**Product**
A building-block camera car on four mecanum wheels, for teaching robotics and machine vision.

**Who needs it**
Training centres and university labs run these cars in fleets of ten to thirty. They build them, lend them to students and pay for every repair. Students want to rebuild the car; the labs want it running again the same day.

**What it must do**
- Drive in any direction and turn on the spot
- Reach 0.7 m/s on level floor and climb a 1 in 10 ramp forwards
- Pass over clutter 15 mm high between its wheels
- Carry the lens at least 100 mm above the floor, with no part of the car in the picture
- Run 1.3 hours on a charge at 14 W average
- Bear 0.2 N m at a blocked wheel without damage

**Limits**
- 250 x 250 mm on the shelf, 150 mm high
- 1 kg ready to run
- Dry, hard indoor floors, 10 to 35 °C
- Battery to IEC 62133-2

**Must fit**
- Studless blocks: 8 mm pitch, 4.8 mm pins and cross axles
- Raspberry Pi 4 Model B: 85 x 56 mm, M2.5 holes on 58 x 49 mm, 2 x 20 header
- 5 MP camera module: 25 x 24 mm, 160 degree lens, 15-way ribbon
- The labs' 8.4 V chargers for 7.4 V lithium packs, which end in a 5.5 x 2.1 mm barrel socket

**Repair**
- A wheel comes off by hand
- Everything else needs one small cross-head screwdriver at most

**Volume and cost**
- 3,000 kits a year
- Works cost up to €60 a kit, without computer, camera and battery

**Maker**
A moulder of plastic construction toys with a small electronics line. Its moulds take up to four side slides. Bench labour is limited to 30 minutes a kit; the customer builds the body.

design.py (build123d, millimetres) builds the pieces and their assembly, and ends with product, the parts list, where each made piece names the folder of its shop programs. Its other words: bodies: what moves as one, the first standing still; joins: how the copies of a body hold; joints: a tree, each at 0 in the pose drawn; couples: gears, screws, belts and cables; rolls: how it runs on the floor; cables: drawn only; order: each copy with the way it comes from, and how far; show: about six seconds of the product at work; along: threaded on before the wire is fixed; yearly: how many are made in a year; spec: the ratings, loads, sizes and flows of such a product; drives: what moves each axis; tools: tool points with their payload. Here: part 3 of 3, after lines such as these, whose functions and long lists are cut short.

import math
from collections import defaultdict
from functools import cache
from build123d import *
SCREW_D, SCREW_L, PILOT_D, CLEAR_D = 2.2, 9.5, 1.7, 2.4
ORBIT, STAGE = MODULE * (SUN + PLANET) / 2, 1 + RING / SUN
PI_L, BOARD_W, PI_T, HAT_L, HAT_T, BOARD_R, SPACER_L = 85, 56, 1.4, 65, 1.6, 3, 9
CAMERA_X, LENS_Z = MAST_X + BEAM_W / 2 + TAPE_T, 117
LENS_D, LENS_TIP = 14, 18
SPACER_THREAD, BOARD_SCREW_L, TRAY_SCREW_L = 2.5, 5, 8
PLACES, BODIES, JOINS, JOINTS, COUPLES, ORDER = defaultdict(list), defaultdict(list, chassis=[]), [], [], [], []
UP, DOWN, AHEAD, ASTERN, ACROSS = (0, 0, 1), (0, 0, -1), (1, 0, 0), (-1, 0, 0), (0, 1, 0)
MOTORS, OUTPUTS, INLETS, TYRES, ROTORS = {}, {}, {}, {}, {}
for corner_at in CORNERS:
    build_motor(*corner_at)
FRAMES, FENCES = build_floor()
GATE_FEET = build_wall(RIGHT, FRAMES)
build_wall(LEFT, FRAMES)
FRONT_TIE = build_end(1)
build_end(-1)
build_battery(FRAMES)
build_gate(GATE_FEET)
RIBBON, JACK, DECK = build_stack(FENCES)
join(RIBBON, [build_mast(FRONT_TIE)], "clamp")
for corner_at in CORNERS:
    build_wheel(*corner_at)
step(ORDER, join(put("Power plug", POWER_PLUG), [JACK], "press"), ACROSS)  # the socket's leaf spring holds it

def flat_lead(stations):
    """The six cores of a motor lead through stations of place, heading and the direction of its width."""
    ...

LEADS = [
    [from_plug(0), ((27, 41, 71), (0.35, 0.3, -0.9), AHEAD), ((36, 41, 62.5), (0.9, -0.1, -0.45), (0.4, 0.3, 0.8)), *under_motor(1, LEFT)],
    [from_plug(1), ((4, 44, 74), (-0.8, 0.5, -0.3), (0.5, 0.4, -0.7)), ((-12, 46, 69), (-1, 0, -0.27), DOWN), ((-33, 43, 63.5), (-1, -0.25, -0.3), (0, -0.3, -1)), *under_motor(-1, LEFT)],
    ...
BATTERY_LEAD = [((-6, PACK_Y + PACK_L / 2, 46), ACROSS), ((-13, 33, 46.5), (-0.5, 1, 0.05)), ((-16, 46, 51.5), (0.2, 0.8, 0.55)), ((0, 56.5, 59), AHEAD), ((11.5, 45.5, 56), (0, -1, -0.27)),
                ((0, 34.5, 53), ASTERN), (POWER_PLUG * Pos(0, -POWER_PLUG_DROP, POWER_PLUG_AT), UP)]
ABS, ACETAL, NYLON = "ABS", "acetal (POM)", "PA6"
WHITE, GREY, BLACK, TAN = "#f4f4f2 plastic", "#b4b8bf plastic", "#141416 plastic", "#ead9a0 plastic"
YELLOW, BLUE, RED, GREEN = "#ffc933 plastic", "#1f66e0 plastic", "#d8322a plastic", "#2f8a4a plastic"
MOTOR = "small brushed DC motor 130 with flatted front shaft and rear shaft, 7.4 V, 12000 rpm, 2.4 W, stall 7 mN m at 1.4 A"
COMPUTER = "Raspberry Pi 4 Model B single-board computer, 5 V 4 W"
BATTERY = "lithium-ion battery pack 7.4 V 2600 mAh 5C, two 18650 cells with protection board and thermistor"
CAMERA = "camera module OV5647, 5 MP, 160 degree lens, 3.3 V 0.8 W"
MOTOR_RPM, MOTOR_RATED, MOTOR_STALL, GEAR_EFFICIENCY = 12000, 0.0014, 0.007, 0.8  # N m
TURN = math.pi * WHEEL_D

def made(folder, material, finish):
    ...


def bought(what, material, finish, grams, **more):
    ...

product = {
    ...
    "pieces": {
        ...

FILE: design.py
        "Tan pin": made("short_pin", ACETAL, TAN),
        "Blue pin": made("long_pin", ACETAL, BLUE),
        "Tan long pin": made("long_pin", ACETAL, TAN),
        "Red axle": made("axle_2", ACETAL, RED),
        "Wheel axle": made("axle_4", ACETAL, GREY),
        "Wheel half A": made("wheel_half_a", ABS, YELLOW),
        "Wheel half B": made("wheel_half_b", ABS, YELLOW),
        "Wheel centre A": made("wheel_centre_a", ABS, BLACK),
        "Wheel centre B": made("wheel_centre_b", ABS, BLACK),
        "Roller core": made("roller_core", NYLON, WHITE),
        "Roller tread": made("roller_tread", "TPE", "black rubber"),
        "Roller pin": made("roller_pin", "cold-heading steel C10C", "nickel"),
        "Coupler": made("coupler", ABS, BLACK),
        "Gear housing": made("gear_housing", NYLON, GREY),
        "Output carrier": made("output_carrier", ACETAL, RED),
        "First carrier": made("first_carrier", NYLON, WHITE),
        "Planet": made("planet", ACETAL, WHITE),
        "Pinion": made("pinion", NYLON, WHITE),
        "Motor plate": made("motor_plate", ABS, GREY),
        "Motor shell": made("motor_shell", ABS, WHITE),
        "Encoder board": made("encoder_board", "FR4", GREEN),
        "Motor board": made("motor_board", "FR4", GREEN),
        "Motor can": bought(MOTOR, "steel", "zinc steel", 16.6),
        "Motor shaft": bought(MOTOR, "steel", "steel", 0.9),
        "Encoder magnet": bought("ring magnet 5 x 2 x 2, magnetised across", "neodymium", "nickel", 0.25),
        "Tapping screw": {"bought": f"TAPPING {SCREW_D}x{SCREW_L}"},
        "Centre screw": {"bought": f"TAPPING {SCREW_D}x{SCREW_L}", "finish": "blackened steel"},
        "Motor socket": bought("six-way wire-to-board socket, 1.25 mm pitch, side entry, keyed, 2 A", "PA6", WHITE, 0.2),
        "Lead plug": bought("six-way wire-to-board plug, 1.25 mm pitch, keyed, 2 A, crimped on its flat lead", "PA6", WHITE, 0.2),
        "Tray screw": bought(f"cheese head screw M{SPACER_THREAD} x {TRAY_SCREW_L}, cross recess, ISO 7048", "steel", "zinc steel", 0.45,
                             threads=[{"male": True, "d": SPACER_THREAD, "pitch": 0.45, "from": [0, 0, 0], "to": [0, 0, -TRAY_SCREW_L]}]),
        "Board screw": {"bought": f"ISO7045 M{SPACER_THREAD}x{BOARD_SCREW_L}"},  # bought with a locking patch on the thread, which is not drawn
        "Spacer": bought("hexagon standoff M2.5 x 9, female-female, 5 across flats", "brass", "nickel", 1.3, threads=[{"male": False, "d": SPACER_THREAD, "pitch": 0.45, "from": [0, 0, 0], "to": [0, 0, SPACER_L]}]),
        "Header socket": bought("pin header, female 2x20, 2.54 mm pitch, 5.7 mm high", "PBT", BLACK, 2.6),
        "Motor port": bought("six-way block-system motor socket, 2 A", "PA6", "#d4d7db plastic", 0.7),
        "Motor plug": bought("six-way block-system plug, 2 A, crimped on its flat lead", "PC", "clear", 1.2),
        "Power socket": bought("DC barrel socket 5.5 x 2.1, for boards, 24 V 8 A", "PBT", BLACK, 1.7),
        "Power plug": bought("angled DC barrel plug 5.5 x 2.1, 8 A, moulded on the battery lead", "PVC", BLACK, 2.5),
        "Computer board": bought(COMPUTER, "FR4", GREEN, 18),
        "USB socket": bought(COMPUTER, "steel", "nickel", 5),
        "Network socket": bought(COMPUTER, "steel", "nickel", 6.5),
        "USB-C socket": bought(COMPUTER, "steel", "nickel", 0.7),
        "Video socket": bought(COMPUTER, "steel", "nickel", 0.5),
        "Audio socket": bought(COMPUTER, "PBT", BLACK, 0.9),
        "Ribbon socket": bought(COMPUTER, "PBT", BLACK, 0.6),
        "Header": bought(COMPUTER, "PBT", BLACK, 3.2),
        "PoE header": bought(COMPUTER, "PBT", BLACK, 0.3),
        "Processor": bought(COMPUTER, "copper", "nickel", 2.5),
        "Memory": bought(COMPUTER, "epoxy", BLACK, 0.3),
        "Radio": bought(COMPUTER, "steel", "nickel", 0.7),
        "Memory card": bought("microSD card, 16 GB", "epoxy", BLACK, 0.3),
        "Battery sleeve": bought(BATTERY, "PVC", BLUE, 2.5),
        "Front cell": bought(BATTERY, "steel", "nickel", 45),
        "Rear cell": bought(BATTERY, "steel", "nickel", 45),
        "End paper": bought(BATTERY, "card", "#5d7f78 paint", 0.3),
        "Protection board": bought(BATTERY, "FR4", GREEN, 2),
        "Camera tape": bought("double-sided foam tape 1.5 mm, 16 x 15", "foam", BLACK, 0.1),
        "Long strap": bought("hook-and-loop strap 20 x 300", "fabric", "#e3cf2c fabric", 3),
        "Short strap": bought("hook-and-loop strap 20 x 160", "fabric", "#e3cf2c fabric", 1.6),
        "Camera board": bought(CAMERA, "FR4", "#7a6a45 plastic", 1.6),
        "Lens": bought(CAMERA, "ABS", BLACK, 4.5),
        "Lens glass": bought(CAMERA, "glass", "#3a3c44 plastic", 0.4),
        "Camera socket": bought(CAMERA, "PBT", "dark grey plastic", 0.4),
        "Ribbon": bought("flat flexible cable, 15 ways at 1 mm, 160 long", "PET", "#e9e6dc plastic", 1.1, flexible=True),
    },
    "bodies": dict(BODIES),
    "joins": JOINS,
    "joints": JOINTS,
    "couples": COUPLES,
    "drives": [{"joint": f"{name} wheel", "by": parts, "rated": round(MOTOR_RATED * STAGE**2 * GEAR_EFFICIENCY, 2), "peak": round(MOTOR_STALL * STAGE**2 * GEAR_EFFICIENCY, 2),
                "speed": round(MOTOR_RPM * 6 / STAGE**2), "brake": False} for name, parts in ROTORS.items()],
    "tools": [{"on": "Lens-1", "at": [CAMERA_X + LENS_TIP, 0, LENS_Z], "payload_kg": 0}],  # the car carries nothing but its own camera
    "rolls": {"along": list(AHEAD), "wheels": [[wheel, *treads] for wheel, treads in TYRES.items()]},
    # Battery rail, 7.4 V, 13 A from the pack: its protection, round two-core lead, 8 A barrel plug, 8 A fuse. There is no switch; pulling the plug stops the car.
    #   It feeds two dual H-bridges and the 5 V converter. Each bridge chops at 1.06 A, in a reversal too: 4.3 A for four motors, 5.7 A with computer and camera, 7.2 A with the converter at its 3 A.
    # 5 V rail, 3 A, of which computer and camera take 1.5: the computer through header pins 2 and 4, and the 3.3 V regulator.
    #   The converter runs to 98 % duty and keeps the computer over 4.75 V down to 5.2 V in, which is a pack at 6.3 V under the full 5.7 A.
    #   An ideal diode follows it, so that power on the computer's own USB-C socket reaches neither converter nor motors.
    # 3.3 V rail, 0.2 A: microcontroller, flash and the four encoders. The camera takes its 3.3 V from the computer through the ribbon.
    # Ports A, B, C, D: front left, rear left, rear right, front right. Each flat lead has a keyed plug at both ends, and motor +, motor -, ground, 3.3 V and two encoder lines, on pins 1 to 6 at both ends.
    # A stall draws 0.97 A. The microcontroller switches off a motor whose encoder stands still for 0.3 s, and reads the bridges' fault line;
    #   behind that, a resettable fuse on each motor holds 0.35 A and trips by 0.75 A. The bridges can brake by shorting the winding, and sleep until the microcontroller wakes them.
    "cables": [*[core for stations in LEADS for core in flat_lead(stations)],
               {"d": 3.2, "finish": "black rubber", "through": [["chassis", list(at.position if isinstance(at, Location) else at), list(way)] for at, way in BATTERY_LEAD]}],
    "order": ORDER,
    "show": [{"move": {"roll": TURN}, "seconds": 2.5}, {"move": {"roll": -TURN / 2}, "seconds": 2.5}, {"move": {"roll": 0}, "seconds": 1}],
    "spec": {"size": [None, None, 128], "grams": 780, "volts": 7.4, "watts": 14, "run_hours": 1.3,
             "loads": [{"joint": "front right wheel", "newton_metres": round(MOTOR_STALL * STAGE**2 * GEAR_EFFICIENCY, 2)}]},
}
